We sell drives for robot axes, gantries and packaging machines, and have motors made under contract. We need an AC servo motor with a holding brake and an absolute encoder, delivered with its half of the shaft coupling.

1. Volume: 12,000 a year.
2. Torque: 6 N m continuous at standstill, 3.7 N m at 4,500 rpm, 18 N m in short peaks. Our inverter has a 600 V DC link and gives 6.3 A continuous, 20 A peak.
3. Brake: holds 13 N m with the power off, without rotary play. It releases on 24 V DC ±10%, with the motor cold or hot.
4. Mounting: IEC flange with a 110 j6 spigot 3.5 mm high and four 9 mm holes on a 130 mm circle. Shaft height is 63 mm; nothing may hang lower.
5. Output: standard shaft end 24 k6 x 50 with an 8 mm key and an M8 centre thread. The machine carries the other half of a four-jaw coupling, size 24, 55 mm across.
6. Side load: 800 N at the middle of the shaft end, at a mean 1,500 rpm, for 15,000 h.
7. Size: at most 225 mm behind the flange face and 115 mm above the shaft axis.
8. Mass: at most 10.5 kg with the coupling half.
9. Environment: indoors, 10 to 40 °C, IP64, no fan or water. Winding insulation to class F.
10. Signals: absolute position, at least 20 bits a turn over 4,096 turns, and winding temperature, through one RJ45 cable that also brings 24 V.
11. Power and brake: one M23 size 1 plug with six contacts. The cable's direction must be adjustable over at least 240°.
12. Service: the encoder can be changed on site without disturbing rotor, bearings or winding.

The maker is a medium-sized motor builder with its own winding, machining and assembly, and suppliers for castings, forgings, extrusions, pressings, sheet metal, plastics, rubber, springs, coatings and electronics.

**Design reasoning**

**1. What 63 mm under the shaft leaves for torque**

The frame can be 126 mm square at most. With a 70.5 mm stator bore and a 46 mm stack, 6 N m needs a shear of 6 / (2π x 0.035² x 0.046) = 17 kPa in the air gap, and 18 N m needs 51 kPa. A standard induction motor of this shaft height gives about 1.2 N m (0.18 kW at 1,400 rpm), so I use a permanent-magnet rotor.

At 62 V per 1,000 rpm the winding makes 279 V at 4,500 rpm. The link can supply 600/√2 = 424 V, which leaves room for the current control.

**2. Letting the stator be its own skin**

A stack shrunk into an aluminium tube is the usual layout. A 5 mm wall leaves a 116 mm stack, and over 100 K the tube outgrows it by about 0.13 mm on diameter, which the shrink fit must cover. I leave the stack exposed and clamp it between an intermediate ring and a rear housing with four M6 x 70 screws. These engage 11.9 mm. Two 6 mm pins align the castings and earth the sheets. The price is that the sheet edges need a 0.3 mm coat of resin and paint.

At stall the copper loses 3 x 6.3² x 0.69 = 82 W cold, and about 117 W at 130 °C. The released brake's coil adds up to 20 W at 24 V. The 0.084 m² of skin sheds some 60 W at 60 K above the air (12 W/m²K). The rest leaves by the flange, so the rating assumes a metal mounting.

**3. Short end turns in front of a brake**

Twelve coils each sit on one 10 mm tooth, facing eight poles. Overlapping coils would span a pole pitch, 34 mm at the coils' mean radius, at each end and cross each other. They would fit 225 mm with longer housings, but they put more copper outside the iron. The tooth coils stand out 10.6 mm, and the brake's armature turns 14.7 mm from the stack.

Each coil has 44 turns of 0.9 mm wire: 28 mm² of copper in 57 mm², or 49%. Moulded end insulators, creased liners and T-shaped wedges separate it from iron and from the next phase. The wedge's web stands in the 2.5 mm lane that the winding needle used.

Twelve teeth and eight poles cog every 15°. The rotor core is two equal packs with the tab set off-centre. Turning the second pack over shifts it 7.5°, half a period.

**4. Keeping the magnets on**

Each 11.3 g magnet pulls outward with 0.0113 x 471² x 0.033 = 83 N at 4,500 rpm. A 0.25 mm glass bandage carries eight of them per row: 8 x 83 / 2π = 106 N over 5.75 mm², or 18 MPa. Shrunk rings hold its ends on aluminium end plates. The running gap is 0.5 mm.

**5. Holding without current and without play**

A spring-applied brake with a splined disc loses here: 0.1 mm of spline clearance at 20 mm radius is 0.3° of play. I use a ring magnet that draws an armature onto two concentric poles. A flat spring 0.91 mm thick ties the armature to its hub without play and lifts it 0.3 mm when the coil diverts the flux.

The net force is 1,450 − 195 = 1,255 N. At 36.6 mm and a friction of 0.29 that holds 13.3 N m. That is with a cold magnet. At 100 °C it has about 9% less flux and pulls with 1,450 x 0.91² = 1,201 N, which leaves 1,006 N and 10.7 N m: a vertical axis could drop its load. Before I release the motor, magnet, poles and coil must be sized afresh, together, at some cost in length and mass, and the brake must have held 13 N m hot and still let go. The model still has the present brake, not the resized one.

The coil gives 815 ampere-turns at 24 V and 20 °C. Hot and at 21.6 V it gives about 540, and I estimate that release needs 520. That margin is thin. Too much current draws the armature on again, so both limits need testing.

The brake sits behind the front bearing, so its torque goes straight into the flange and the encoder stays free at the rear.

**6. A front bearing inside the brake's screw circle**

The brake's four M5 screws lie on a 63 mm circle. Their holes come in to 28.75 mm from the axis, so a 62 mm bearing would cut them. The 55 mm 6006 leaves 1.25 mm.

Bearing centres are 120.5 mm apart and the load acts 44.5 mm ahead of the front one. Its reaction is 800 x 165 / 120.5 = 1,095 N. With a 13.2 kN rating that gives 19,500 h at 1,500 rpm.

The front bearing locates the shaft. A 6204 floats at the rear against a wave spring, so heat can lengthen the shaft.

**7. Passing 18 N m to the machine**

The shaft is C45. With 4 mm taken off for the keyway, torsion is 16 x 18,000 / (π x 20³) = 11 MPa. The side load adds 32 x 800 x 25 / (π x 23.4³) = 16 MPa of bending at the undercut. Even trebled for notches, both stay well under C45's fatigue strength, some 250 MPa in bending. The key presses the aluminium jaw hub with 1,500 N over 24 x 3 mm, or 21 MPa. A polyurethane spider stands slightly proud of the jaws and removes backlash.

**8. An encoder that comes off whole**

The encoder is bought, with its own bearings. It shares a housing with the interface board and RJ45 socket, and four M4 screws hold this module. A plastic disc with crossed tongues couples it to the shaft, with 0.8 mm of end play on each side. The winding sensor's plug mates as the module goes on. After an exchange the drive must read the new zero.

**9. No loose leads near the armature**

Brake leads run through a sleeved hole in the stack to a socket on the intermediate ring. The brake's plug is potted into its outer pole and enters that socket as the rotor slides in. Power enters by a bought M23 elbow that swivels 270°.

**10. Closing the joints**

The bearings are sealed, O-rings close the encoder joint and the connector, and sealant closes the housing faces. The front has an empty seat for a 30 x 47 x 7 lip seal where a machine is wetter.

**Making**

- Four housings: die-cast A380, with drafted walls and 0.5 mm of stock on the main machined faces, then painted.
- Stator and rotor sheets: 92 of each per motor, over two million blanks a year, so progressive dies. They are coated and bonded.
- End insulators and wedges: moulded PPS-GF40. Coupling disc: moulded PPSU. Spider: moulded TPU.
- Brake poles, armature and hub: pressed and sintered iron, machined where they seat or rub.
- Shaft: turned, milled and ground. End plates, bandage rings, jaw hub and brass centring ring: turned; the hub's jaws are then milled.
- Interface board: FR4, populated by machine. Brake spring: stamped. Signal socket: die-cast zinc. Liners: die-cut from a class F laminate on PET film. Labels: die-cut PET.
- Bought: bearings, magnets, wire, encoder, M23 receptacle, RJ45 jack, plugs, seals and fasteners.

**Assembly**

1. Bond and pin the stator stack; insulate, wind, wedge and impregnate it.
2. Lay the wave spring in the rear housing. Bolt rear housing, stator and intermediate ring together; fit sockets and receptacle.
3. Press end plates and core packs on the shaft; glue the magnets, wind the bandage and shrink its rings on.
4. Fit the gap shim, armature with hub, brake, bearings and circlip. Screw the front housing to the brake.
5. Guide the rotor into the stator and tighten four M5 x 60 screws.
6. Centre the encoder on a mandrel in its housing, plug the coupling disc into the shaft, then fit the module.
7. Fit key, jaw hub, spider and labels.

**Check against the brief**

- 12,000 a year: the processes above suit it; cycle times and capacity are still to be worked out.
- Torque: to be tested. Estimates are 6.1 N m at 6.3 A and 18 N m at 19.5 A; the 3.7 N m at 4,500 rpm depends on heating. They show no allowance for hot magnets: 9% less flux would leave 5.6 and 16.4 N m. The coils then need more turns, or the stack more length, to be settled before release.
- Brake, 13 N m: missed when hot, at about 10.7 N m; the 13.3 N m cold and the release: to be tested. Rotary play: met, none in the spring.
- Flange, shaft end and coupling: met as drawn, with a 110 x 3.5 mm spigot, four 9 mm holes on 130 mm, a 24 x 50 mm shaft end with 8 mm key and M8 thread, and four jaws on 55 mm. Shaft height: met, 63 mm.
- Bearing life: met for fatigue by calculation, 19,500 h against 15,000 h. The grease's life at running temperature isn't shown; it must be worked out, and a high-temperature grease specified if it falls short. At a steady 4,500 rpm it falls to 6,500 h. If the 800 N acts at the spider, it is about 11,700 h at 1,500 rpm.
- Length: met, 201 of 225 mm. Height above the axis: met, 103.5 of 115 mm. Mass: met, 9.2 of 10.5 kg. Length and mass are with the present brake and stack; a new brake and any longer stack may together add at most 24 mm and 1.3 kg, still to be checked.
- IP64 and class F heating: to be tested.
- Encoder: met, 24 bits (20 asked) and 4,096 turns. Temperature and RJ45: met.
- M23 and swivel: met, six contacts and 270° (240° asked).
- Encoder exchange: met, four screws.

Trade-offs I accept:

- The brake's armature raises rotor inertia, which I estimate at 12.9 kg·cm² without the coupling.
- In the intermediate ring only 1 mm separates a pin hole from a screw hole.
- The encoder's screws clamp just 0.8 mm, so they are secured with locking adhesive as well as serrated washers.

design.py (build123d, millimetres) builds the pieces and their assembly, and ends with product, the parts list, where each made piece names the folder of its shop programs. Its other words: bodies: what moves as one, the first standing still; joins: how the copies of a body hold; joints: a tree, each at 0 in the pose drawn; holds_by: the pair that keeps a setting, or hand, or load; stops: copies that meet at the end of a range; cables: drawn only; order: each copy with the way it comes from, and how far; show: about six seconds of the product at work; stands: false if it is held, hung or bolted down; mounted: what a wall, door or bench holds; set: formed after fitting; bends: pressed aside as the other moves; carries: the load of its use; yearly: how many are made in a year; spec: the ratings, loads, sizes and flows of such a product; drives: what moves each axis. Part 1 of 3:

FILE: design.py
"""Permanent-magnet servo motor, shaft height 63, with holding brake, absolute encoder and half a jaw coupling.

Pieces on the shaft's axis are built with z along the shaft, toward the rear, and y up.
A station is a distance behind the flange face.
"""

import functools
from math import atan2, cos, degrees, hypot, radians, sin, tan

from build123d import *


# ---------------------------------------------------------------- stations
HALF = 63  # shaft height, and half of the frame's square
FRONT_LEN, RING_LEN, REAR_LEN, CAP_LEN = 56.5, 22, 42, 34.5
SHEET, SHEETS = 0.5, 92  # the press counts sheets to height, and each stack is baked to 46 +-0.25
STACK_LEN = SHEET * SHEETS
RING_AT = FRONT_LEN
STACK_AT = RING_AT + RING_LEN
REAR_AT = STACK_AT + STACK_LEN
CAP_AT = REAR_AT + REAR_LEN
SHAFT_TURN = -4.5  # the key's angle from level
SWIVEL_TURN = -4

STOCK = 0.5  # left on cast faces that are machined
DRAFT, CORE_DRAFT = 0.6, 1.5
LEAD = 0.5  # lead-in of seats and spigots
PRESS, FIRM = 0.04, 0.08  # on diameter: a pilot, and a seat that must still hold when it is hot
PITCH = {2.5: 0.45, 3: 0.5, 4: 0.7, 5: 0.8, 6: 1, 8: 1.25}
CLEAR = {2.5: 2.7, 3: 3.4, 4: 4.5, 5: 5.5, 6: 6.6}
TAP_DRILL = {2.5: 2.05, 3: 2.5, 4: 3.3, 5: 4.2, 6: 5, 8: 6.8}

# ---------------------------------------------------------------- frame section
CROWN_FROM, CROWN_ANGLE, CROWN_R = 28.3, 10, 70  # the sides fall away toward the corners
FLANGE_T = 9
FLANGE_CORNER_R = 19  # 155 over the corners
NOTCH, NOTCH_EDGE_R, NOTCH_ROOT_R = 40, 5, 9  # corner notches of the stator
FRONT_NOTCH, FRONT_EDGE_R, FRONT_ROOT_R = 38.4, 2, 7
CHANNEL_R, CHANNEL_END, CHANNEL_BLEND = 9, 17.5, 2.5  # room for the mounting screws; it ends in the intermediate ring
RECESS_W, RECESS_DEPTH, RECESS_END = 41, 0.8, 11  # panel in both sides
SEAM_STEP = 0.2  # the castings stand back from the stack
STACK_COAT = 0.3  # resin and paint fill the sheets' edges and seal the stack
ROOM_HALF, ROOM_SIDES = 59, (27, 23.5)  # the room between a flange screw's boss and a tie screw's
TIE_SCREW = (-33, 56)
FLANGE_SCREW = (33, 54.5)
DOWEL = (33, 56)  # in the middle of its lobe
FORCING_HOLE = (57.5, 22)
LOBE_CORE, LOBE_PIN, FRONT_SCALLOP, REAR_SCALLOPS = (-31.5, 51.3), (-32, 47.5), (26, 43), ((-32.6, 46.7), (32, 45.5))  # cores that keep the screw bosses' walls even

# ---------------------------------------------------------------- front housing
SPIGOT_D, SPIGOT_H = 110, 3.5  # IEC 60072 FF130
MOUNT_PCD, MOUNT_D, MOUNT_MOUTH = 130, 9, 11.6
DISH_D, DISH_DEPTH, PLATEAU_D, PLATEAU_AT = 104, 12.5, 80, 2.5
SEAL_SEAT_D, SEAL_STOP_D, SEAL_STOP_AT = 47, 46, 9.5  # for the optional lip seal DIN 3760 30 x 47 x 7
SUNK_D, SUNK_MOUTH, SUNK_DEPTH = 9, 9.8, 7.5
FORCING_DEPTH = 8
# The brake screws' circle leaves room for 55 across: 20,000 h with 550 N on the coupling at 4500 rpm, or with 800 N at a mean 1500 rpm.
FRONT_BEARING = (30, 55, 13)  # 6006
FRONT_BEARING_AT, BRAKE_AT = 13, 28
BRAKE_PCD, BRAKE_SUNK_DEPTH = 63, 8
SEALING_RING = (5.7, 7.9, 1)  # DIN 7603 A 5.5 x 8, under the brake screws' heads
FRONT_WALL, FRONT_ROOM_R, RIB_T = 4, 50.3, 3
SCALLOP_L, SCALLOP_W, SCALLOP_R, SCALLOP_TURN, SCALLOP_FLOOR = 12.4, 16, 4, -32, 9  # it stops behind a flange screw's counterbore and leaves 2.2 of wall
CORE_PLUG_D, CORE_PLUG_H, CORE_PLUG_T, CORE_PLUG_SUNK = 8, 3, 0.8, 0.2  # DIN 443: they shut the cored lobes, which open into the tie screws' pockets
LIP_D, LIP_H = 106, 2.5  # centres the front housing in the intermediate ring

# ---------------------------------------------------------------- intermediate ring
POCKET_R, POCKET_DEPTH, POCKET_BLEND = 6.8, 11.5, 0.8
WASHER_D, WASHER_T = 11, 1.6  # DIN 433
RING_TAP_DEPTH, RING_ROOM, RING_ROOM_DRAFT = 12.5, ROOM_HALF + 0.3, 1.2
BRAKE_PLUG_Y, BRAKE_SOCKET_EARS, BRAKE_BOSS_D, BRAKE_BOSS_LEN, BRAKE_TAP_DEPTH = 55.5, 12, 6, 9, 5.5  # the brake's socket, under the top wall
DOWEL_D, DOWEL_LEN, DOWEL_OUT = 6, 60, 6  # so much stands out of the stack's front, and the rest out of its rear
RING_DOWEL_HOLE, REAR_DOWEL_HOLE = DOWEL_OUT + 0.5, DOWEL_LEN - STACK_LEN - DOWEL_OUT + 0.5
RING_TAP_DRILLED = 13.8  # a flange screw's hole and a dowel's end flat, and leave a wall between them

# ---------------------------------------------------------------- rear housing
REAR_FALL, REAR_EDGE = 4.6, 1.2  # the sides curve in by this much; rounded rear edge
PAD_W, PAD_LEN = 65, 38
FOOT_X, FOOT_Z, FOOT_SEAT = -7, 18.5, 62.2  # where the power connector stands
FOOT_PORT_D = 21
REAR_WALL, REAR_ROOM_R, HUB_R = 4, 56, 27.3
REAR_BEARING = (20, 47, 14)  # 6204
REAR_BEARING_Z, WAVE_ROOM, WEB_T, WEB_HOLE_D, WELL_D = 8.5, 2.5, 3, 32, 50
CAP_SPIGOT_D, CAP_SPIGOT_H, CAP_SPIGOT_BORE = 71, 4.5, 64.6
CAP_GROOVE_D, CAP_GROOVE_W = 68.7, 2
TIE_TAP_DEPTH = 14
DOWEL_BOSS_D = 13.8  # leaves 3.4 of wall round a dowel
EARTH_R, EARTH_ANGLE, EARTH_Z, LUG_T, LOCK_WASHER_T = 43, 68, 26, 0.8, 0.5
SENSOR_HOLE_R, SENSOR_HOLE_ANGLE, SENSOR_HOLE_D = 30, 300, 3.5
SENSOR_PLUG_R, SENSOR_EAR_ANGLE, SENSOR_TAP_DEPTH = 28.8, 16, 5.5  # the winding sensor's socket, on the rear wall

# ---------------------------------------------------------------- encoder housing and signal socket
CAP_R, CAP_WALL, CAP_EDGE_R, CAP_DRAFT = 39.3, 2.6, 2, 1
CAP_PCD, EAR_D, EAR_T = 83, 11, 6.5
FLUTE_R, FLUTE_FLOOR, FLUTE_ANGLE = 4.5, 37.4, 39  # the module's screws lie in the flutes
SIDE_FLUTE_R, SIDE_FLUTE_FLOOR = 3, 36.9
CAP_RIB_D, CAP_RIB_H, CAP_RIB_ANGLE = 4.4, 1.2, 47.5  # a rib runs beside each flute
SOCKET_Z, SOCKET_SEAT, PEDESTAL_W, PEDESTAL_BLEND = 19.5, 39.5, 22, 3
SOCKET_L, SOCKET_W, SOCKET_H, SOCKET_WALL = 21, 20, 13, 1.3
SOCKET_BULGE, SOCKET_BULGE_R, SOCKET_ROUND_R, SOCKET_MOUTH, SOCKET_RIB_D = 1.2, 25, 7, 0.6, 1.4
SOCKET_FLOOR, SOCKET_NECK_D, SOCKET_NECK_H, SOCKET_PORT_D = 2, 17.5, 5, 15.5
JACK_D, JACK_LEN, JACK_COLLAR, JACK_DEPTH = 15.1, 11, 1.5, 12.5
JACK_MOUTH = ((11.9, 6.9), (6.1, 8.6), (4.1, 10.9))  # RJ45, IEC 60603-7: widths, and heights over the contacts' side
TAB_R, TAB_Z = 31, 9.5  # the encoder's two screws
TAB_WASHER = (3.2, 6, 0.4)  # DIN 6798 A 3.2: it locks these screws, whose grip is short
BOARD_D, BOARD_T, BOARD_Z, BOARD_NOTCH_R = 65, 1.6, 26.5, 5
BOARD_SCREW_R, BOARD_SCREW_ANGLES = 27.5, (45, 135, 270)
BOARD_GAP_W, BOARD_GAP_Y = 17, 27.5  # the board passes the jack

# ---------------------------------------------------------------- plugs that mate as the housings close
MATE_NOSE, MATE_KEY, MATE_DEPTH, MATE_FUNNEL, MATE_BODY, MATE_LEN = (6.4, 3), 1, 5.5, 0.9, (9.4, 6), 11
MATE_EAR_D, MATE_EAR_T = 5.4, 2

# ---------------------------------------------------------------- power connector, size 1
FOOT_W, FOOT_BASE, FOOT_SLOPE, FOOT_SLOPE_TOP, FOOT_H, FOOT_SCREWS = 28, 3.5, 14, 8.2, 9.5, 22.6
SWIVEL_D, SWIVEL_BORE, FOOT_RECESS_D, FOOT_RECESS_H = 17, 12.6, 21.2, 3
SWIVEL_RANGE = (-135, 135)
NECK_DRAFT, NECK_SLEEVE_LEN, NECK_SLEEVE_WALL, NECK_SLEEVE_OUT = 1, 15, 1.5, 2
STOP_R, STOP_W, STOP_H, STOP_HALF_ANGLE, STOP_PLAY = 10.7, 1.6, 1.6, 15, 0.15
NECK_D, BARREL_D, BARREL_Z, BARREL_FRONT, RIDGE_W, ELBOW_TOP = 25, 26, 18.8, 21, 11.5, 31.8
BACK_FROM, BACK_TO, BACK_W, BACK_R, BACK_Z = 5, 15.3, 12.5, 4.5, 7  # the elbow narrows behind its neck
HOOD_SEAM, HOOD_STEP = ((-14, 2.7), (3.5, 21)), 0.3  # the hood parts from the neck on a slant, then level
HOOD_SCREW_X, HOOD_SCREW_LEN = 11.3, 16
GRIP_RIBS, GRIP_D, GRIP_H, GRIP_FROM, GRIP_TO = (29, 52), 4.4, 0.6, -20.5, 5
SLEEVE_SEAT_LEN = 6  # the sleeve is screwed into the hood, M23 x 1
SLEEVE_OUT, SLEEVE_NOSE_D, SLEEVE_NOSE, SLEEVE_THREAD, SLEEVE_THREAD_END = 20.5, 21.8, 6, 23, 15  # M23 x 1
SLEEVE_COLLAR_D, SLEEVE_COLLAR, SLEEVE_BORE, SLEEVE_FLAT, FLAT_ANGLE = 25, 3, 19.2, 10.95, 18
INSERT_SUNK, INSERT_WALL, CODE_KEY_W, CODE_KEY_R = 0.3, 1, 3, 7.1  # the key lets a plug in one way only
INSERT_CUP, INSERT_LEN, INSERT_SEAT_D, COLLAR_PIN_D, COLLAR_PIN_H, CLOCK_W = 14, 30, 19.8, 4.2, 3, 2
PIN_D, PIN_PCD, PIN_SUNK, EARTH_LEAD = 2, 11.4, 2, 1.5  # the earth pin makes first and breaks last
PIN_BARREL_D, PIN_SHOULDER, PIN_LATCH, PIN_END = 3.2, 19, (21, 22.5), 27  # from the mouth
EARTH_SPRING_T, EARTH_SPRING_AT = 0.4, (23, 26)

# ---------------------------------------------------------------- stator
TEETH, BORE_D, TOOTH_W, SLOT_MOUTH, SLOT_FROM, SLOT_TO = 12, 70.5, 10, 3, 36.8, 51
LEAD_HOLE, LEAD_HOLE_D, LEAD_SLEEVE_OUT = (17, 55.8), 5, 3  # the brake's leads pass the stack in a sleeve
PEG_R, PEG_D, PEG_H = 51.5, 2, 2.5  # at a tooth's root, where the flux parts
PEG_SLOT_W, PEG_TRAVEL = 2.1, 0.6  # three radial slots centre an end insulator, however much it has shrunk
INSULATOR_T, INSULATOR_R, INSULATOR_WALL, INSULATOR_H, HORN_W, HORN_H, CROWN_H = 3, 52.7, 1.2, 11, 9.6, 8.5, 1
LINER_T, LINER_R, LINER_LIP = 0.3, 0.4, 1.6  # the lips end this far from the slot's middle
WEDGE_T, WEDGE_W, WEDGE_WEB, WEDGE_H, WEDGE_OUT = 0.8, 8.2, 1.4, 13.2, 3
COIL_FROM, COIL_TO, NEEDLE_LANE = 38, 49.2, 2.5  # the winder's needle, 2.2 across, runs between two coils
STAR_W, STAR_T, STAR_LEN, STAR_WALL, JUMPER_D = 5.6, 3.2, 8, 0.9, 1.2  # the star point's cap, and the sleeved wires between the coils

# ---------------------------------------------------------------- rotor
POLES, CORE_D, CORE_BORE, MAGNET_T, MAGNET_ARC, SKEW = 8, 63, 36, 3, 38, 7.5
CORE_RIB_W, CORE_RIB_H, CORE_HOLE_R, CORE_HOLE_D = 3.7, 0.8, 23.5, 6
CORE_PRESS, CORE_KEY_W, CORE_KEY_H, CORE_KEYWAY = 0.03, 4, 1.2, 1.5
BANDAGE_T, PLATE_T, RIM_D, RIM_H, RING_FLANGE = 0.25, 3, 67.4, 7, 0.8

# ---------------------------------------------------------------- shaft
SHAFT_END_D, SHAFT_END = 24, 50  # IEC 60072, k6
UNDERCUT_W, UNDERCUT_DEPTH, UNDERCUT_R = 2.5, 0.3, 0.8  # DIN 509 E
KEY_W, KEY_H, KEY_LEN, KEY_SUNK, KEY_FROM = 8, 7, 40, 4, -45  # DIN 6885 A
CENTRE_THREAD, CENTRE_DEPTH, CENTRE_DRILLED = 8, 19, 25  # DIN 332 DR M8
CLIP_GROOVE_D, CLIP_T = 28.6, 1.5  # DIN 471
NECK_SHAFT_D, COLLAR_D, COLLAR_AT, REAR_STEP_D = 35, 41, 71, 26
TAIL_D, TAIL_END, TONGUE_W, TONGUE_SLOT = 16, 152, 3.2, 3.2

# ---------------------------------------------------------------- brake
# The magnet draws the armature on with 1450 N against the spring's 195. At a mean radius of 36.6 the pole faces hold 14 N m at a friction of 0.31, and the rated 13 at 0.29.
# The coil's 815 ampere-turns drive the magnet's flux through the narrow gap at the centring ring; between 570 and 950 the spring lifts the armature, and between 520 and 860 at 100 C.
BRAKE_D, BRAKE_BORE, BRAKE_BACK, BRAKE_LEN, BRAKE_GAP = 95, 43, 8, 30, 0.3
INNER_POLE_D, SHUNT_D, OUTER_POLE_BORE, OUTER_BACK = 56, 57, 86, 4
BRAKE_MAGNET_BORE, BRAKE_MAGNET_T, SHIM_T = 59.4, 1.5, 0.5  # the shim's thickness is chosen to set the gap
BRAKE_COIL_D, BRAKE_COIL_LEN, POTTING_SUNK = 81, 14.5, 0.5
BRAKE_SLOT_W, BRAKE_PLUG_LEN = 8, 7  # the coil goes in with its plug, down a slot in the outer pole
ARMATURE_T, ARMATURE_PLAY, LEAF_T, LEAF_BORE, BRAKE_HUB_D, BRAKE_HUB_T = 5.5, 0.4, 0.91, 46, 70, 4.5
RIVET_D, RIVET_PCD, RIVET_ROOM_D, RIVET_SUNK = 3, 60, 6, 2.5
ARMATURE_AT = BRAKE_AT + BRAKE_LEN + BRAKE_GAP
LEAF_AT = ARMATURE_AT + ARMATURE_T
BRAKE_HUB_AT = LEAF_AT + LEAF_T
RIVET_GRIP = ARMATURE_T - RIVET_SUNK + LEAF_T

# ---------------------------------------------------------------- encoder
DISC_T, DISC_PLAY, TONGUE_SLIT = 2, 0.8, 1  # the play takes up the stack's and the housings' lengths
TONGUE_LEN, TONGUE_EAR, TONGUE_GRIP = 14, 2, 0.04  # the ears are greased, and the mould is tuned to hold their width to +-0.02
ENCODER_D, ENCODER_LEN, ENCODER_HUB_D, ENCODER_HUB_LEN, TAB_T = 46, 21.5, 15, 5, 0.8
ENCODER_HUB_AT = TAIL_END + DISC_T + 2 * DISC_PLAY
ENCODER_AT = ENCODER_HUB_AT + ENCODER_HUB_LEN + 0.3

# ---------------------------------------------------------------- jaw coupling, size 24
HUB_D, HUB_LEN, HUB_AT, JAWS, JAW_LEN, JAW_BORE, JAW_ROOT_R = 55, 30, -17, 4, 15, 36.6, 1.5
BAND_FROM, BAND_TO, BAND_DEPTH = 21, 25, 0.3
SET_SCREW_AT, SET_SCREW_LEN, HUB_KEYWAY_TO = 9.5, 14, 15.3
SPIDER_D, SPIDER_T, SPIDER_CORE_D, SPIDER_BORE, SPIDER_WEB = 54, 14, 35.6, 27, 2
LOBE_W, LOBE_CROWN, NUB_D, NUB_H, NUB_R = 6.4, 0.6, 3.6, 1.4, 21.5
LOBE_CHAMFER = (1.5, 2.5)  # across and along: it leads the other hub's jaws in

# ---------------------------------------------------------------- labels, left blank
LABEL_T = 0.2
WARNING_D, WARNING_AT = 20, 23.5
TOP_LABEL, TOP_LABEL_AT = (40, 27), 98
SIDE_LABEL, SIDE_LABEL_Z = (65, 33), 20
HEAT_SIDE, HEAT_AT = 30, 100


# ================================================================ sketches and tools
def polar(r, angle):
    return r * cos(radians(angle)), r * sin(radians(angle))


def spun(point, angle):
    """A point, with whatever follows its x and y, turned about the origin."""
    c, s = cos(radians(angle)), sin(radians(angle))
    return (point[0] * c - point[1] * s, point[0] * s + point[1] * c, *point[2:])


def fourfold(point):
    return [spun(point, 90 * k) for k in range(4)]


def mirrored(angle):
    """An angle from the x axis, and its mirror images in both axes."""
    return [angle, 180 - angle, 180 + angle, -angle]


def eightfold(octant):
    """All corners of an outline with a square's symmetry, from those between the x axis and the diagonal."""
    quadrant = octant + [(y, x, r) for x, y, r in reversed(octant) if abs(x - y) > 1e-6]
    return [spun(corner, 90 * k) for k in range(4) for corner in quadrant]


def rounded(corners, plane=Plane.XY):
    """A face through corners (x, y) or (x, y, radius)."""
    points, ends = [Vector(c[0], c[1]) for c in corners], []
    for k, (corner, here) in enumerate(zip(corners, points)):
        back, on = (points[k - 1] - here).normalized(), (points[(k + 1) % len(points)] - here).normalized()
        r = corner[2] if len(corner) > 2 else 0
        half = radians(back.get_angle(on) / 2)
        ends.append((here + back * (r / tan(half)), here + (back + on).normalized() * (r / sin(half) - r), here + on * (r / tan(half))) if r else (here,))
    with BuildSketch(plane) as face:
        with BuildLine():
            for this, following in zip(ends, ends[1:] + ends[:1]):
                if len(this) == 3:
                    ThreePointArc(*this)
                Line(this[-1], following[0])
        make_face()
    face = face.sketch.face()
    return face if face.normal_at().dot(plane.z_dir) > 0 else -face


def section(profile):
    """Half of a round piece's section, through corners (r, z), to revolve about z."""
    return rounded(profile, Plane.XZ)


def tube(bore, outside, start, end):
    return section([(bore / 2, start), (outside / 2, start), (outside / 2, end), (bore / 2, end)])


def drilling(*steps, mouth=0, point=True):
    """What drills take out from z = 0 toward +z: steps (diameter, depth), a 90 degree mouth, a 140 degree point."""
    first = steps[0][0] / 2
    profile, top = ([(0, 0), (mouth / 2, 0)], mouth / 2 - first) if mouth else ([(0, 0)], 0)
    for d, depth in steps:
        profile += [(d / 2, top), (d / 2, depth)]
        top = depth
    with BuildPart() as tool:
        revolve(section(profile + [(0, top + point * steps[-1][0] / 2 * tan(radians(20)))]), Axis.Z)
    return tool.part


def tapping(d, depth, mouth=0):
    """A blind thread, drilled two pitches deeper."""
    return drilling((d, depth), (TAP_DRILL[d], depth + 2 * PITCH[d]), mouth=mouth)


def from_front(points, z=0):
    return [Location((x, y, z)) for x, y in points]


def from_rear(points, z):
    return [Location((x, y, z), (180, 0, 0)) for x, y in points]


def from_top(points, y):
    return [Location((x, y, z), (90, 0, 0)) for x, z in points]


def cone(d, start, end, draft=CORE_DRAFT, tip_r=0):
    """A boss or core pin that is d across at z = start and narrows toward z = end."""
    with BuildPart() as pin:
        revolve(section([(0, start), (d / 2, start), (d / 2 - abs(end - start) * tan(radians(draft)), end, tip_r), (0, end)]), Axis.Z)
    return pin.part


def crowned_corners(half, notch, edge_r, root_r, angle=CROWN_ANGLE, crown_r=CROWN_R, inset=0):
    start = CROWN_FROM - inset * tan(radians(angle / 2))
    edge = half - inset - (notch - start) * tan(radians(angle))
    return eightfold([(half - inset, start, crown_r - inset), (edge, notch, edge_r), (notch, notch, root_r)])


def frame_corners(half=HALF, notch=NOTCH, inset=0):
    return eightfold([(half - inset, notch - inset, NOTCH_EDGE_R - inset), (notch - inset, notch - inset, NOTCH_ROOT_R + inset)])


def room_outline(r, z, half=ROOM_HALF):
    """The inside of a housing: round at the corner channels, out to the wall between the screw bosses."""
    with BuildSketch(Plane.XY.offset(z)) as room:
        Circle(r)
        with PolarLocations(0, 4), Locations((0, -ROOM_SIDES[0])):
            Rectangle(half, sum(ROOM_SIDES), align=Align.MIN)
        fillet(room.vertices(), 2)
    return room.sketch


def side_recess(start, end, outer):
    """The shallow panels in both sides: their floor lies RECESS_DEPTH under outer(z)."""
    with BuildPart() as panels:
        for side in (1, -1):
            faces = []
            for z, grow in ((start, 0), (end, 0.02 * abs(end - start))):
                floor, w = outer(z) - RECESS_DEPTH, RECESS_W / 2 + grow
                faces.append(rounded([(side * floor, 1 - w), (side * (floor + 2), -1 - w), (side * (floor + 2), w + 1), (side * floor, w - 1)], Plane.XY.offset(z)))
            loft(faces, ruled=True)
    return panels.part


MOUNT_HOLES = fourfold(polar(MOUNT_PCD / 2, 45))
TIE_SCREWS, FLANGE_SCREWS, FORCING_HOLES, LOBE_CORES = fourfold(TIE_SCREW), fourfold(FLANGE_SCREW), fourfold(FORCING_HOLE), fourfold(LOBE_CORE)
DOWELS = fourfold(DOWEL)[::2]
LOBE_PINS = fourfold(LOBE_PIN) + fourfold((-LOBE_PIN[0], LOBE_PIN[1]))[::2]  # beside each tie screw and each dowel
BRAKE_SCREWS = fourfold((BRAKE_PCD / 2, 0))
CAP_SCREWS = [polar(CAP_PCD / 2, a) for a in mirrored(FLUTE_ANGLE)]
FOOT_HOLES = fourfold((FOOT_SCREWS / 2, FOOT_SCREWS / 2))
PAD_HOLES = [(FOOT_X + x, FOOT_Z + z) for x, z in FOOT_HOLES]
EARTH_POINT, SENSOR_HOLE = polar(EARTH_R, EARTH_ANGLE), polar(SENSOR_HOLE_R, SENSOR_HOLE_ANGLE)
SENSOR_SCREW = polar(SENSOR_PLUG_R, SENSOR_HOLE_ANGLE + SENSOR_EAR_ANGLE)
BRAKE_SOCKET_SCREWS = [(side * BRAKE_SOCKET_EARS, BRAKE_PLUG_Y) for side in (1, -1)]
TAB_SCREWS = [(TAB_R, 0), (-TAB_R, 0)]
BOARD_SCREWS = [polar(BOARD_SCREW_R, a) for a in BOARD_SCREW_ANGLES]
PEG_ANGLES = (0, 120, 240)
PEGS = [polar(PEG_R, a) for a in PEG_ANGLES]
PINS = [(0, 0)] + [polar(PIN_PCD / 2, 36 + 72 * k) for k in range(5)]
RIVETS = [polar(RIVET_PCD / 2, 60 * k) for k in range(6)]  # the armature is riveted to the spring at the even ones, the hub screwed to it at the odd ones


# ================================================================ front housing
def front_half(z):
    return HALF - (z + STOCK) * tan(radians(DRAFT))


FRONT_SPIGOT = [(SPIGOT_D / 2 - LEAD, -SPIGOT_H), (SPIGOT_D / 2, LEAD - SPIGOT_H), (SPIGOT_D / 2, 0)]
FRONT_LIP = [(LIP_D / 2 - 0.02 - LEAD, FRONT_LEN + LIP_H), (LIP_D / 2 - 0.02, FRONT_LEN + LIP_H - LEAD), (LIP_D / 2 - 0.02, FRONT_LEN)]
FRONT_BORE = [(FRONT_BEARING[1] / 2 + LEAD, BRAKE_AT), (FRONT_BEARING[1] / 2, BRAKE_AT - LEAD), (FRONT_BEARING[1] / 2, FRONT_BEARING_AT), (SEAL_STOP_D / 2, FRONT_BEARING_AT)]
SEAL_SEAT = [(SEAL_SEAT_D / 2 + 1, PLATEAU_AT - 0.6), (SEAL_SEAT_D / 2, PLATEAU_AT + 0.4), (SEAL_SEAT_D / 2, SEAL_STOP_AT), (SEAL_STOP_D / 2, SEAL_STOP_AT + LEAD)]
FRONT_FLOOR = DISH_DEPTH + FRONT_WALL


@functools.cache
def front_housing_casting():
    """The ribs' roots are drawn without their fillets"""
    rear, step = FRONT_LEN + STOCK, HALF - front_half(FLANGE_T)
    corner = (HALF + CROWN_FROM * tan(radians(CROWN_ANGLE))) / (1 + tan(radians(CROWN_ANGLE)))
    with BuildPart() as room:
        extrude(room_outline(FRONT_ROOM_R, rear), FRONT_WALL - rear, taper=0.8)
        with BuildSketch(Plane.XY.offset(rear)):
            with PolarLocations(0, 4), Locations(FRONT_SCALLOP):
                RectangleRounded(SCALLOP_L, SCALLOP_W, SCALLOP_R, rotation=SCALLOP_TURN)
        extrude(amount=SCALLOP_FLOOR - rear, taper=0.8)
        revolve(section([(0, 0), (DISH_D / 2 + 3, 0), (DISH_D / 2 + 2, FRONT_FLOOR, 4), (0, FRONT_FLOOR)]), Axis.Z, mode=Mode.SUBTRACT)
        with Locations(FORCING_HOLES):
            add(cone(11, 0, FORCING_DEPTH + 4.5, 3), mode=Mode.SUBTRACT)
        revolve(section([(31, FRONT_FLOOR), (31, 6.5, 1), (35.5, 6.5, 1), (36.5, FRONT_FLOOR)]), Axis.Z)
        # bearing tube, brake screw bosses and ribs
        add(cone(63.2, 6, BRAKE_AT + STOCK), mode=Mode.SUBTRACT)
        with Locations(BRAKE_SCREWS):
            add(cone(13.6, 6, BRAKE_AT + STOCK, 3), mode=Mode.SUBTRACT)
        with BuildSketch():
            with PolarLocations(46, 8):
                Rectangle(34, RIB_T + 1.2)
        extrude(amount=BRAKE_AT - 4, taper=2, mode=Mode.SUBTRACT)
    with BuildPart() as casting:
        extrude(rounded(eightfold([(HALF, CROWN_FROM, CROWN_R), (corner, corner, FLANGE_CORNER_R)]), Plane.XY.offset(-STOCK)), FLANGE_T + STOCK, taper=DRAFT)
        with BuildSketch(Plane.XY.offset(FLANGE_T)):
            add(rounded(crowned_corners(HALF, FRONT_NOTCH, FRONT_EDGE_R, FRONT_ROOT_R, inset=step)))
            with Locations(MOUNT_HOLES):
                Circle(CHANNEL_R, mode=Mode.SUBTRACT)
        extrude(amount=rear - FLANGE_T, taper=DRAFT)
        add(side_recess(FLANGE_T, rear + 1, front_half), mode=Mode.SUBTRACT)
        add(cone(SPIGOT_D + 2 * STOCK + 0.3, -STOCK, -SPIGOT_H, 3))
        # dish, with a raised lip round the seal seat
        seat, bore = SEAL_SEAT_D / 2 - STOCK, FRONT_BEARING[1] / 2 - STOCK
        revolve(section([(0, -SPIGOT_H), (DISH_D / 2, -SPIGOT_H), (DISH_D / 2 - 0.7, DISH_DEPTH, 3), (PLATEAU_D / 2 + 1.5, DISH_DEPTH, 3), (PLATEAU_D / 2, PLATEAU_AT, 2),
                         (seat + 3.3, PLATEAU_AT), (seat + 2.7, PLATEAU_AT - 0.6), (seat, PLATEAU_AT - 0.6), (seat - 0.3, FRONT_BEARING_AT + STOCK), (bore - 0.3, FRONT_BEARING_AT + STOCK, 0.6),
                         (bore, BRAKE_AT + STOCK), (0, BRAKE_AT + STOCK)]), Axis.Z, mode=Mode.SUBTRACT)
        add(room.part, mode=Mode.SUBTRACT)
        with BuildSketch(Plane.XY.offset(rear)):
            Circle(LIP_D / 2 + STOCK)
            add(room_outline(FRONT_ROOM_R + 0.3, 0), mode=Mode.SUBTRACT)
            with PolarLocations(0, 4), Locations(FRONT_SCALLOP):
                RectangleRounded(SCALLOP_L + 0.6, SCALLOP_W + 0.6, SCALLOP_R + 0.3, rotation=SCALLOP_TURN, mode=Mode.SUBTRACT)
        extrude(amount=LIP_H - STOCK)
        # cored holes
        with Locations(MOUNT_HOLES):
            add(cone(MOUNT_D - 0.8, -STOCK, FLANGE_T), mode=Mode.SUBTRACT)
        with Locations(FORCING_HOLES):
            add(cone(4.6, -STOCK, FORCING_DEPTH + 1, 2), mode=Mode.SUBTRACT)
        with Locations(FLANGE_SCREWS):
            add(cone(SUNK_D - 0.8, -STOCK, SUNK_DEPTH - STOCK), mode=Mode.SUBTRACT)
            add(cone(4.9, SUNK_DEPTH - STOCK, 28, 1), mode=Mode.SUBTRACT)
            add(cone(5, rear, 31, 1), mode=Mode.SUBTRACT)
        with Locations(BRAKE_SCREWS):
            add(cone(SUNK_D - 0.8, PLATEAU_AT - 1, PLATEAU_AT + BRAKE_SUNK_DEPTH - STOCK), mode=Mode.SUBTRACT)
            add(cone(5, BRAKE_AT + STOCK, DISH_DEPTH, 1), mode=Mode.SUBTRACT)
        with Locations(LOBE_CORES):
            add(cone(CORE_PLUG_D - 0.5, rear, FRONT_WALL, 0.6), mode=Mode.SUBTRACT)
    return casting.part


def make_front_housing():
    with BuildPart() as housing:
        add(front_housing_casting())
        revolve(section([(SPIGOT_D / 2 - LEAD, -SPIGOT_H - 1), *FRONT_SPIGOT, (90, 0), (90, -SPIGOT_H - 1)]), Axis.Z, mode=Mode.SUBTRACT)
        revolve(section([*FRONT_LIP, (90, FRONT_LEN), (90, FRONT_LEN + LIP_H)]), Axis.Z, mode=Mode.SUBTRACT)
        revolve(section([(0, BRAKE_AT + 1), (40, BRAKE_AT + 1), (40, BRAKE_AT), *FRONT_BORE, *SEAL_SEAT[::-1], (0, SEAL_SEAT[0][1])]), Axis.Z, mode=Mode.SUBTRACT)
        with Locations(MOUNT_HOLES):
            add(drilling((MOUNT_D, FLANGE_T + 1), mouth=MOUNT_MOUTH, point=False), mode=Mode.SUBTRACT)
        with Locations(FLANGE_SCREWS):
            add(drilling((SUNK_D, SUNK_DEPTH), (CLEAR[5], FRONT_LEN + 1), mouth=SUNK_MOUTH), mode=Mode.SUBTRACT)
        with Locations(FORCING_HOLES):
            add(tapping(6, FORCING_DEPTH, mouth=9), mode=Mode.SUBTRACT)
        with Locations(from_front(BRAKE_SCREWS, PLATEAU_AT)):
            add(drilling((SUNK_D, BRAKE_SUNK_DEPTH), (CLEAR[5], BRAKE_AT), mouth=SUNK_MOUTH), mode=Mode.SUBTRACT)
        with Locations(from_rear(LOBE_CORES, FRONT_LEN)):
            add(drilling((CORE_PLUG_D, CORE_PLUG_SUNK + CORE_PLUG_H), mouth=CORE_PLUG_D + 0.6), mode=Mode.SUBTRACT)
    return housing.part


# ================================================================ intermediate ring
def ring_half(z):
    front = front_half(FRONT_LEN) - SEAM_STEP
    return front + (HALF - SEAM_STEP - front) * (z + STOCK) / (RING_LEN + 2 * STOCK)


RING_BORE = [(LIP_D / 2 + LEAD, 0), (LIP_D / 2, LEAD), (LIP_D / 2, RING_LEN)]


@functools.cache
def intermediate_ring_casting():
    front, rear = -STOCK, RING_LEN + STOCK
    x, y = TIE_SCREW
    with BuildPart() as pocket:
        corners = [(x + POCKET_R, y - POCKET_R, POCKET_R - 0.5), (x + POCKET_R + 1.5, HALF + 3), (x - 12, HALF + 3), (x - 12, y - POCKET_R)]
        extrude(rounded(corners, Plane.XY.offset(front)), POCKET_DEPTH + STOCK, taper=2)
        fillet(pocket.edges().group_by(Axis.Z)[-1], POCKET_BLEND)
    with BuildPart() as casting:
        loft([rounded(crowned_corners(ring_half(front), FRONT_NOTCH - 0.6, FRONT_EDGE_R, FRONT_ROOT_R), Plane.XY.offset(front)),
              rounded(crowned_corners(ring_half(rear), NOTCH - SEAM_STEP, NOTCH_EDGE_R, NOTCH_ROOT_R, 0.3, 2000), Plane.XY.offset(rear))], ruled=True)
        with Locations(MOUNT_HOLES):
            add(cone(2 * CHANNEL_R + 1, front, CHANNEL_END, tip_r=CHANNEL_BLEND), mode=Mode.SUBTRACT)
        with PolarLocations(0, 4):
            add(pocket.part, mode=Mode.SUBTRACT)
        add(side_recess(RECESS_END, front - 1, ring_half), mode=Mode.SUBTRACT)
        extrude(room_outline(LIP_D / 2 - 0.3, rear, RING_ROOM), front - rear, taper=RING_ROOM_DRAFT, mode=Mode.SUBTRACT)
        with BuildSketch(Plane.XY.offset(front)):  # bosses for the brake's socket
            with Locations(BRAKE_SOCKET_SCREWS), Locations((0, 1.5)):
                SlotOverall(BRAKE_BOSS_D + 3, BRAKE_BOSS_D, rotation=90)
        extrude(amount=BRAKE_BOSS_LEN - front, taper=CORE_DRAFT)
        with Locations(TIE_SCREWS):
            add(cone(6, rear, POCKET_DEPTH), mode=Mode.SUBTRACT)
        with Locations(FLANGE_SCREWS):
            add(cone(3.8, front, front + 10), mode=Mode.SUBTRACT)
        with Locations(FLANGE_SCREWS[1::2]):
            add(cone(3.8, rear, rear - 11), mode=Mode.SUBTRACT)
        with Locations(DOWELS):
            add(cone(DOWEL_D - 0.7, rear, RING_LEN - RING_DOWEL_HOLE), mode=Mode.SUBTRACT)
        with Locations(LOBE_PINS):
            add(cone(4.6, rear, POCKET_DEPTH + 2, 3), mode=Mode.SUBTRACT)
    return casting.part


def make_intermediate_ring():
    with BuildPart() as ring:
        add(intermediate_ring_casting())
        revolve(section([*RING_BORE, (90, RING_LEN), (90, 0)]), Axis.Z, mode=Mode.INTERSECT)
        with Locations(TIE_SCREWS):
            add(drilling((CLEAR[6], RING_LEN)), mode=Mode.SUBTRACT)
        with Locations(FLANGE_SCREWS):
            add(drilling((5, RING_TAP_DEPTH), (TAP_DRILL[5], RING_TAP_DRILLED), point=False), mode=Mode.SUBTRACT)
        with Locations(BRAKE_SOCKET_SCREWS):
            add(tapping(2.5, BRAKE_TAP_DEPTH), mode=Mode.SUBTRACT)
        with Locations(from_rear(DOWELS, RING_LEN)):
            add(drilling((DOWEL_D + 0.02, RING_DOWEL_HOLE), (DOWEL_D - 0.2, RING_DOWEL_HOLE + 0.7), mouth=DOWEL_D + 0.8, point=False), mode=Mode.SUBTRACT)
    return ring.part


# ================================================================ rear housing
def rear_half(z):
    u = (z + STOCK) / (REAR_LEN + 2 * STOCK)
    return HALF - SEAM_STEP - 0.5 * u - REAR_FALL * u * u


SEAT_FLOOR = REAR_BEARING_Z + REAR_BEARING[2] + WAVE_ROOM
REAR_BORE = [(REAR_BEARING[1] / 2 + 0.01 + LEAD, REAR_BEARING_Z - 1), (REAR_BEARING[1] / 2 + 0.01, REAR_BEARING_Z - 1 + LEAD), (REAR_BEARING[1] / 2 + 0.01, SEAT_FLOOR), (WEB_HOLE_D / 2, SEAT_FLOOR)]
CAP_SPIGOT = [(CAP_SPIGOT_D / 2 - 0.02 - 0.4, REAR_LEN + CAP_SPIGOT_H), (CAP_SPIGOT_D / 2 - 0.02, REAR_LEN + CAP_SPIGOT_H - 0.7), (CAP_SPIGOT_D / 2 - 0.02, REAR_LEN)]
CAP_GROOVE_Z = REAR_LEN + 0.8
FOOT_SEAT_W, FOOT_SEAT_R, PAD_TAP_DEPTH = FOOT_W + 2, 3.2, 5.5


@functools.cache
def rear_housing_casting():
    """The ribs' roots are drawn without their fillets"""
    front, rear, floor = -STOCK, REAR_LEN + STOCK, REAR_LEN - REAR_WALL
    edge = REAR_LEN - REAR_EDGE
    slope = lambda z: NOTCH - SEAM_STEP - (z - front) * tan(radians(0.8))
    with BuildPart() as room:
        add(cone(2 * REAR_ROOM_R, front, floor, 2))
        faces = []
        for z, w in ((front, ROOM_SIDES[0] + 0.5), (floor / 2, ROOM_SIDES[0]), (floor, ROOM_SIDES[0] - 0.5)):
            side = rear_half(z) - 3.6
            top = side if z == floor else ROOM_HALF - (z - front) * tan(radians(1))
            faces.append(rounded([(side, -w, 2), (side, w, 2), (w, w), (w, top, 2), (-w, top, 2), (-w, w), (-side, w, 2), (-side, -w, 2), (-w, -w), (-w, -side, 2), (w, -side, 2), (w, -w)], Plane.XY.offset(z)))
        loft(faces, ruled=True)
        with PolarLocations(0, 4), Locations(*REAR_SCALLOPS):
            add(cone(9, front, floor - 1, 0.8))
        # bearing tube, ribs, and bosses for the dowels and for the screws of connector, encoder housing, earth and sensor socket
        add(cone(2 * HUB_R + 1.6, floor, REAR_BEARING_Z - 1), mode=Mode.SUBTRACT)
        with BuildSketch(Plane.XY.offset(floor)):
            with Locations([Rot(0, 0, a) * Pos(43, 0) for a in (0, 45, 135, 180, 225, 270, 315)]):
                Rectangle(36, RIB_T + 0.5)
        extrude(amount=-14, taper=2, mode=Mode.SUBTRACT)
        with Locations(DOWELS):
            add(cone(DOWEL_BOSS_D, floor, front, 0.8), mode=Mode.SUBTRACT)
        with Locations(CAP_SCREWS):
            add(cone(10, floor, floor - 9, 3), mode=Mode.SUBTRACT)
        with Locations(EARTH_POINT):
            add(cone(9.8, floor, EARTH_Z, 3), mode=Mode.SUBTRACT)
        with Locations(SENSOR_SCREW):
            add(cone(7, floor, floor - 5, 3), mode=Mode.SUBTRACT)
        with BuildSketch(Plane.XY.offset(floor)):
            with Locations([(FOOT_X + side * FOOT_SCREWS / 2, 58.5) for side in (1, -1)]):
                SlotOverall(11, 8.4, rotation=90)
        extrude(amount=front - floor, taper=1, mode=Mode.SUBTRACT)
    with BuildPart() as casting:
        loft([rounded(frame_corners(rear_half(z), slope(z)), Plane.XY.offset(z)) for z in (front, (front + edge) / 2, edge)])
        blend = [(edge + (rear - edge) * sin(radians(a)), (rear - edge) * (1 - cos(radians(a)))) for a in (0, 25, 55, 90)]
        loft([rounded(frame_corners(rear_half(z) - inset, slope(z) - inset), Plane.XY.offset(z)) for z, inset in blend], ruled=True)
        pad_top = HALF - SEAM_STEP - 0.03
        extrude(rounded([(PAD_W / 2 + 0.4, 50), (PAD_W / 2 + 0.4, pad_top, 1), (-PAD_W / 2 - 0.4, pad_top, 1), (-PAD_W / 2 - 0.4, 50)], Plane.XY.offset(front)), PAD_LEN - front, taper=0.55)
        add(cone(CAP_SPIGOT_D + 2 * STOCK + 0.3, rear, REAR_LEN + CAP_SPIGOT_H, 2))
        add(room.part, mode=Mode.SUBTRACT)
        bore, well = REAR_BEARING[1] / 2 - STOCK, SEAT_FLOOR + WEB_T
        revolve(section([(0, 0), (bore + 0.2, 0), (bore - 0.3, SEAT_FLOOR - STOCK), (WEB_HOLE_D / 2, SEAT_FLOOR - STOCK), (WEB_HOLE_D / 2 + 0.2, well), (WELL_D / 2 - 0.5, well, 1), (WELL_D / 2, REAR_LEN, 1),
                         (CAP_SPIGOT_BORE / 2, REAR_LEN), (CAP_SPIGOT_BORE / 2 + 0.3, REAR_LEN + CAP_SPIGOT_H), (0, REAR_LEN + CAP_SPIGOT_H)]), Axis.Z, mode=Mode.SUBTRACT)
        with Locations(TIE_SCREWS):
            add(cone(4.7, front, 22, 1), mode=Mode.SUBTRACT)
        with Locations(DOWELS):
            add(cone(DOWEL_D - 0.5, front, 30, 0.8), mode=Mode.SUBTRACT)
        with Locations(FLANGE_SCREWS[1::2]):
            add(cone(6.5, front, 31, 1), mode=Mode.SUBTRACT)
    return casting.part


def make_rear_housing():
    with BuildPart() as housing:
        add(rear_housing_casting())
        revolve(tube(0, 180, -1, 0), Axis.Z, mode=Mode.SUBTRACT)
        revolve(section([(0, REAR_BORE[0][1]), *REAR_BORE, (0, SEAT_FLOOR)]), Axis.Z, mode=Mode.SUBTRACT)
        revolve(section([*CAP_SPIGOT, (90, REAR_LEN), (90, REAR_LEN + CAP_SPIGOT_H)]), Axis.Z, mode=Mode.SUBTRACT)
        revolve(tube(CAP_GROOVE_D, CAP_SPIGOT_D, CAP_GROOVE_Z, CAP_GROOVE_Z + CAP_GROOVE_W), Axis.Z, mode=Mode.SUBTRACT)
        with Locations(TIE_SCREWS):
            add(tapping(6, TIE_TAP_DEPTH), mode=Mode.SUBTRACT)
        with Locations(DOWELS):
            add(drilling((DOWEL_D - 0.02, REAR_DOWEL_HOLE), (DOWEL_D - 0.2, REAR_DOWEL_HOLE + 0.7), mouth=DOWEL_D + 0.8), mode=Mode.SUBTRACT)
        with Locations(from_front([EARTH_POINT], EARTH_Z)):
            add(tapping(4, 8.5), mode=Mode.SUBTRACT)
        with Locations(from_rear(CAP_SCREWS, REAR_LEN)):
            add(tapping(4, 9), mode=Mode.SUBTRACT)
        with Locations(from_rear([SENSOR_HOLE], REAR_LEN)):
            add(drilling((SENSOR_HOLE_D, REAR_WALL + 0.5)), mode=Mode.SUBTRACT)
        with Locations(from_rear([SENSOR_SCREW], REAR_LEN)):
            add(tapping(2.5, SENSOR_TAP_DEPTH), mode=Mode.SUBTRACT)
        # seat, port and threads for the power connector
        with BuildSketch(Plane.XZ.offset(-FOOT_SEAT)):
            with Locations((FOOT_X, FOOT_Z)):
                RectangleRounded(FOOT_SEAT_W, FOOT_SEAT_W, FOOT_SEAT_R)
        extrude(amount=-2, mode=Mode.SUBTRACT)
        with Locations(from_top([(FOOT_X, FOOT_Z)], FOOT_SEAT)):
            add(drilling((FOOT_PORT_D, 11), point=False), mode=Mode.SUBTRACT)
        with Locations(from_top(PAD_HOLES, FOOT_SEAT)):
            add(tapping(3, PAD_TAP_DEPTH), mode=Mode.SUBTRACT)
    return housing.part


# ================================================================ encoder housing and signal socket
CAP_BORE = [(CAP_SPIGOT_D / 2 + 0.01 + 0.4, 0), (CAP_SPIGOT_D / 2 + 0.01, 0.7), (CAP_SPIGOT_D / 2 + 0.01, CAP_SPIGOT_H + 0.3), (CAP_SPIGOT_D / 2 - 1.6, CAP_SPIGOT_H + 0.3)]
CAP_FLOOR = CAP_LEN - CAP_WALL
TAB_TAP_DEPTH, BOARD_TAP_DEPTH = 6.5, 4.2

@functools.cache
def encoder_housing_casting():
    front, lean = -STOCK, tan(radians(CAP_DRAFT))
    inner = CAP_SPIGOT_D / 2 - STOCK
    with BuildPart() as room:
        revolve(section([(0, front), (inner, front), (inner - 0.2, CAP_SPIGOT_H + 2), (inner - 0.2 - (CAP_FLOOR - CAP_SPIGOT_H - 2) * tan(radians(CORE_DRAFT)), CAP_FLOOR, 1), (0, CAP_FLOOR)]), Axis.Z)
        with BuildSketch(Plane.XY.offset(CAP_FLOOR)):
            with PolarLocations(TAB_R + 2, 2):
                SlotOverall(12, 8)
        extrude(amount=TAB_Z - CAP_FLOOR, taper=CORE_DRAFT, mode=Mode.SUBTRACT)
        with Locations(BOARD_SCREWS):
            add(cone(6.4, CAP_FLOOR, BOARD_Z + BOARD_T, 3), mode=Mode.SUBTRACT)
    with BuildPart() as shell:
        revolve(section([(0, front), (CAP_R, front), (CAP_R - (CAP_LEN - front) * lean, CAP_LEN, CAP_EDGE_R), (0, CAP_LEN)]), Axis.Z)
        with BuildSketch(Plane.XY.offset(front)):
            with Locations([Rot(0, 0, a) * Pos(CAP_PCD / 2 - 3, 0) for a in mirrored(FLUTE_ANGLE)]):
                SlotOverall(EAR_D + 6, EAR_D)
        extrude(amount=EAR_T - front, taper=2)
        rib_r = CAP_R + CAP_RIB_H - CAP_RIB_D / 2
        with Locations([polar(rib_r, a) for a in mirrored(CAP_RIB_ANGLE)]):
            add(cone(CAP_RIB_D, front, CAP_LEN - CAP_EDGE_R / 2, CAP_DRAFT, 1.2))
        with Locations([polar(FLUTE_FLOOR + FLUTE_R - 0.4, a) for a in mirrored(FLUTE_ANGLE)]):
            add(cone(2 * FLUTE_R, CAP_LEN, EAR_T, CAP_DRAFT), mode=Mode.SUBTRACT)
        with PolarLocations(SIDE_FLUTE_FLOOR + SIDE_FLUTE_R - 0.4, 2):
            add(cone(2 * SIDE_FLUTE_R, CAP_LEN, EAR_T, CAP_DRAFT), mode=Mode.SUBTRACT)
        top, w = SOCKET_SEAT + 0.9, PEDESTAL_W / 2
        flank = [(w + 8, 32), (w + 0.3, CAP_R - 1.2, PEDESTAL_BLEND), (w, top, 0.8)]
        extrude(rounded(flank + [(-x, *rest) for x, *rest in flank[::-1]], Plane.XY.offset(front)), SOCKET_Z + SOCKET_L / 2 + 1.5 - front, taper=CAP_DRAFT)
        add(room.part, mode=Mode.SUBTRACT)
    return shell.part


def make_encoder_housing():
    with BuildPart() as housing:
        add(encoder_housing_casting())
        revolve(section([(0, -1), (60, -1), (60, 0), *CAP_BORE, (0, CAP_BORE[-1][1])]), Axis.Z, mode=Mode.SUBTRACT)
        with Locations(CAP_SCREWS):
            add(drilling((CLEAR[4], EAR_T)), mode=Mode.SUBTRACT)
        with Locations(from_front(TAB_SCREWS, TAB_Z)):
            add(tapping(3, TAB_TAP_DEPTH), mode=Mode.SUBTRACT)
        with Locations(from_front(BOARD_SCREWS, BOARD_Z + BOARD_T)):
            add(tapping(2.5, BOARD_TAP_DEPTH), mode=Mode.SUBTRACT)
        with Locations((0, SOCKET_SEAT, 0)):
            Box(2 * PEDESTAL_W, 3, 3 * CAP_LEN, align=(Align.CENTER, Align.MIN, Align.CENTER), mode=Mode.SUBTRACT)
        with Locations(from_top([(0, SOCKET_Z)], SOCKET_SEAT)):
            add(drilling((SOCKET_NECK_D, 7.5), point=False), mode=Mode.SUBTRACT)
    return housing.part


SOCKET_NECK = [((SOCKET_NECK_D + FIRM) / 2 - 0.3, -SOCKET_NECK_H), ((SOCKET_NECK_D + FIRM) / 2, 0.3 - SOCKET_NECK_H), ((SOCKET_NECK_D + FIRM) / 2, 0)]  # knurled


def socket_outline(inset, z, square_r):
    """Four bulged sides; one corner is round, and keys the plug."""
    x, y, side_r = SOCKET_L / 2 - inset, SOCKET_W / 2 - inset, SOCKET_BULGE_R - 4 * inset
    u, v = x - SOCKET_BULGE, y - SOCKET_BULGE
    return rounded([(u, -v, square_r), (x, 0, side_r), (u, v, SOCKET_ROUND_R - inset), (0, y, side_r), (-u, v, square_r), (-x, 0, side_r), (-u, -v, square_r), (0, -y, side_r)], Plane.XY.offset(z))


@functools.cache
def signal_socket_casting():
    with BuildPart() as shell:
        extrude(socket_outline(-0.25, -0.3, 1.5), SOCKET_H + 0.3, taper=1)
        with Locations((0, 0.3 - SOCKET_W / 2)):
            add(cone(SOCKET_RIB_D, -0.3, SOCKET_H, 1))
        levels = ((SOCKET_WALL - SOCKET_MOUTH, SOCKET_H), (SOCKET_WALL, SOCKET_H - 2 * SOCKET_MOUTH), (SOCKET_WALL + 0.2, SOCKET_FLOOR))
        loft([socket_outline(inset, z, 3.3 - inset) for inset, z in levels], ruled=True, mode=Mode.SUBTRACT)
        add(cone(SOCKET_NECK_D + 0.9, -0.3, -SOCKET_NECK_H, 1))
        add(cone(SOCKET_PORT_D, SOCKET_FLOOR, -SOCKET_NECK_H, 1.2), mode=Mode.SUBTRACT)
    return shell.part


def make_signal_socket():
    with BuildPart() as socket:
        add(signal_socket_casting())
        revolve(section([*SOCKET_NECK, (20, 0), (20, -SOCKET_NECK_H)]), Axis.Z, mode=Mode.SUBTRACT)
    return socket.part


def make_signal_jack():
    """Its collar lies on the socket's floor, whose shape keeps it from turning; its back is potted."""
    with BuildPart() as jack:
        extrude(socket_outline(SOCKET_WALL + 0.35, SOCKET_FLOOR, 2), JACK_COLLAR)
        revolve(tube(0, JACK_D, -JACK_LEN, SOCKET_FLOOR), Axis.Z)
        with BuildSketch(Plane.XY.offset(SOCKET_FLOOR + JACK_COLLAR)), Locations((0, 4)):
            for size in JACK_MOUTH:
                Rectangle(*size, align=(Align.CENTER, Align.MAX))
        extrude(amount=-JACK_DEPTH, mode=Mode.SUBTRACT)
    return jack.part


# ================================================================ plugs that mate as the housings close
def keyed(grow=0.0, z=0.0):
    """The nose's section, with one corner cut so that it goes in one way only."""
    x, y = MATE_NOSE[0] / 2 + grow, MATE_NOSE[1] / 2 + grow
    return rounded([(x, -y), (x, y - MATE_KEY), (x - MATE_KEY, y), (-x, y), (-x, -y)], Plane.XY.offset(z))


def mate_socket(mouth, ears):
    """Its mouth is a funnel at z = mouth, open toward +z; its ears lie on z = 0."""
    with BuildPart() as socket:
        with BuildSketch(Plane.XY.offset(mouth)):
            RectangleRounded(*MATE_BODY, 1)
        extrude(amount=-MATE_LEN)
        with BuildSketch():
            for x, y in ears:
                with Locations((x / 2, y / 2)):
                    SlotCenterToCenter(hypot(x, y), MATE_EAR_D, rotation=degrees(atan2(y, x)))
            with Locations(ears):
                Circle(CLEAR[2.5] / 2, mode=Mode.SUBTRACT)
        extrude(amount=MATE_EAR_T)
        loft([keyed(MATE_FUNNEL, mouth), keyed(0.1, mouth - 2), keyed(0.1, mouth - MATE_DEPTH - 1)], ruled=True, mode=Mode.SUBTRACT)
    return socket.part


BRAKE_SOCKET_MOUTH = 4


def make_brake_socket():
    return mate_socket(BRAKE_SOCKET_MOUTH, [(x, 0) for x, _ in BRAKE_SOCKET_SCREWS])


def make_brake_plug():
    """Its foot is potted in the outer pole's slot, and the coil's ends are soldered to it. It points to -z from the slot's floor."""
    reach = RING_AT - BRAKE_SOCKET_MOUTH + MATE_DEPTH - BRAKE_SLOT_AT
    with BuildPart() as plug:
        with BuildSketch():
            with Locations((0, OUTER_POLE_BORE / 2 - 1 - BRAKE_PLUG_Y)):
                Rectangle(BRAKE_SLOT_W - 0.1, BRAKE_PLUG_Y + MATE_NOSE[1] / 2 + 1.5 - OUTER_POLE_BORE / 2, align=(Align.CENTER, Align.MIN))
        extrude(amount=-BRAKE_PLUG_LEN)
        loft([keyed(0, -BRAKE_PLUG_LEN), keyed(0, 1 - reach), keyed(-0.4, -reach)], ruled=True)
    return plug.part


def make_sensor_socket():
    """Its nozzle lines the hole in the rear wall. The sensor's crimped leads pass it one at a time, and latch in the socket."""
    ear = SENSOR_PLUG_R * sin(radians(SENSOR_EAR_ANGLE)), SENSOR_PLUG_R * (1 - cos(radians(SENSOR_EAR_ANGLE)))
    with BuildPart() as socket:
        add(mate_socket(MATE_LEN, [ear]))
        with BuildSketch(), Locations((0, SENSOR_PLUG_R - SENSOR_HOLE_R)):
            Circle(SENSOR_HOLE_D / 2 - 0.05)
            Circle(SENSOR_HOLE_D / 2 - 0.5, mode=Mode.SUBTRACT)
        extrude(amount=-REAR_WALL - 1.5)
    return socket.part


def make_sensor_header():
    """Stands on the interface board, at z = 0, and reaches past the encoder."""
    shoulder, tip = MATE_LEN + 1 - BOARD_Z, MATE_LEN - MATE_DEPTH - BOARD_Z
    with BuildPart() as header:
        with BuildSketch():
            RectangleRounded(MATE_BODY[0] - 1, MATE_BODY[1] - 1.4, 1)
        extrude(amount=shoulder)
        loft([keyed(0, shoulder), keyed(0, tip + 1), keyed(-0.4, tip)], ruled=True)
    return header.part


# ================================================================ power connector
# A catalogue receptacle, bright all over; the motor's paint is sprayed on its outside only. The hood hooks on at the front; hook and seals are not drawn
FOOT_GROOVE = (22.7, 26.6, 1.15)  # for the O-ring: bore, outside, depth
SWIVEL_LEN, SWIVEL_SPRING_H, SNAP_RING_D, SNAP_RING_T = FOOT_H + 1, 0.9, 20.6, 1
SWIVEL_GROOVES = [(15.4, -3.9, 1.3), (16.2, FOOT_RECESS_H - FOOT_H - SWIVEL_SPRING_H - SNAP_RING_T, SNAP_RING_T + 0.1)]  # O-ring and retaining ring: diameter, start, width
BARREL = Plane((-BARREL_FRONT, 0, BARREL_Z), (0, 1, 0), (1, 0, 0))  # on the barrel's face, z into it
SLEEVE_LEN = SLEEVE_OUT + SLEEVE_SEAT_LEN
INSERT_END = INSERT_SUNK + INSERT_LEN
HOOD_SCREW = [(0, -HOOD_SCREW_LEN), (1.5, -HOOD_SCREW_LEN), (1.5, -1.65), (2.8, -0.35), (2.8, 0), (0, 0)]  # M3, countersunk


def stop_arc(half_angle, play=0.0):
    """A lug under the neck, behind its axis, or with play the track that it runs in."""
    with BuildPart() as arc:
        way = tube(2 * (STOP_R - play) - STOP_W, 2 * (STOP_R + play) + STOP_W, -STOP_H - play, 0)
        revolve(way.rotate(Axis.Z, -half_angle), Axis.Z, 2 * half_angle)
    return arc.part


def make_connector_foot():
    bore, outside, depth = FOOT_GROOVE
    with BuildPart() as foot:
        with BuildSketch():
            RectangleRounded(FOOT_W, FOOT_W, 2.7)
        extrude(amount=FOOT_BASE, taper=1.5)
        with BuildSketch(Plane.XY.offset(FOOT_BASE)):
            RectangleRounded(FOOT_W - 0.2, FOOT_W - 0.2, 2.7)
        extrude(amount=FOOT_SLOPE_TOP - FOOT_BASE, taper=FOOT_SLOPE)
        add(cone(NECK_D + 0.4, FOOT_SLOPE_TOP, FOOT_H, 3))
        with BuildSketch(Plane.XY.offset(FOOT_H)):
            with PolarLocations(hypot(FOOT_SCREWS / 2, FOOT_SCREWS / 2) + 3, 4, 45):
                SlotOverall(12.6, 6.6)
        extrude(amount=FOOT_BASE - FOOT_H, taper=3, mode=Mode.SUBTRACT)
        with Locations(FOOT_HOLES):
            add(drilling((CLEAR[3], FOOT_BASE), point=False), mode=Mode.SUBTRACT)
        add(drilling((FOOT_RECESS_D, FOOT_RECESS_H), (SWIVEL_D, FOOT_H), point=False), mode=Mode.SUBTRACT)
        revolve(tube(bore, outside, 0, depth), Axis.Z, mode=Mode.SUBTRACT)
        with Locations((0, 0, FOOT_H)):
            add(stop_arc(SWIVEL_RANGE[1] + STOP_HALF_ANGLE, STOP_PLAY), mode=Mode.SUBTRACT)
    return foot.part


def elbow_plan(inset=0.0, front=-BARREL_FRONT - 1):
    side = [(front, BARREL_D / 2 + 0.7 - inset), (BACK_FROM, BARREL_D / 2 + 0.7 - inset, 12), (BACK_TO - inset, BACK_W / 2 - inset, BACK_R - inset)]
    return rounded(side + [(x, -y, *r) for x, y, *r in side[::-1]])


def elbow_back(inset):
    """The round neck, and the block behind it that takes the hood's screw."""
    radius = NECK_D / 2 + HOOD_STEP - inset
    tangent = polar(radius, 55)
    side = [tangent, (BACK_TO - inset, BACK_W / 2 - inset, BACK_R - inset)]
    with BuildPart() as back:
        Cylinder(radius, ELBOW_TOP, align=(Align.CENTER, Align.CENTER, Align.MIN))
        extrude(rounded(side + [(x, -y, *r) for x, y, *r in side[::-1]], Plane.XY.offset(BACK_Z)), ELBOW_TOP - BACK_Z)
    return back.part


def under_seam():
    (x0, z0), (x1, z1) = HOOD_SEAM
    with BuildPart() as under:
        extrude(rounded([(x0, -1), (BARREL_D, -1), (BARREL_D, z1), (x1, z1, 1.5), (x0, z0)], Plane.XZ), BARREL_D, both=True)
    return under.part
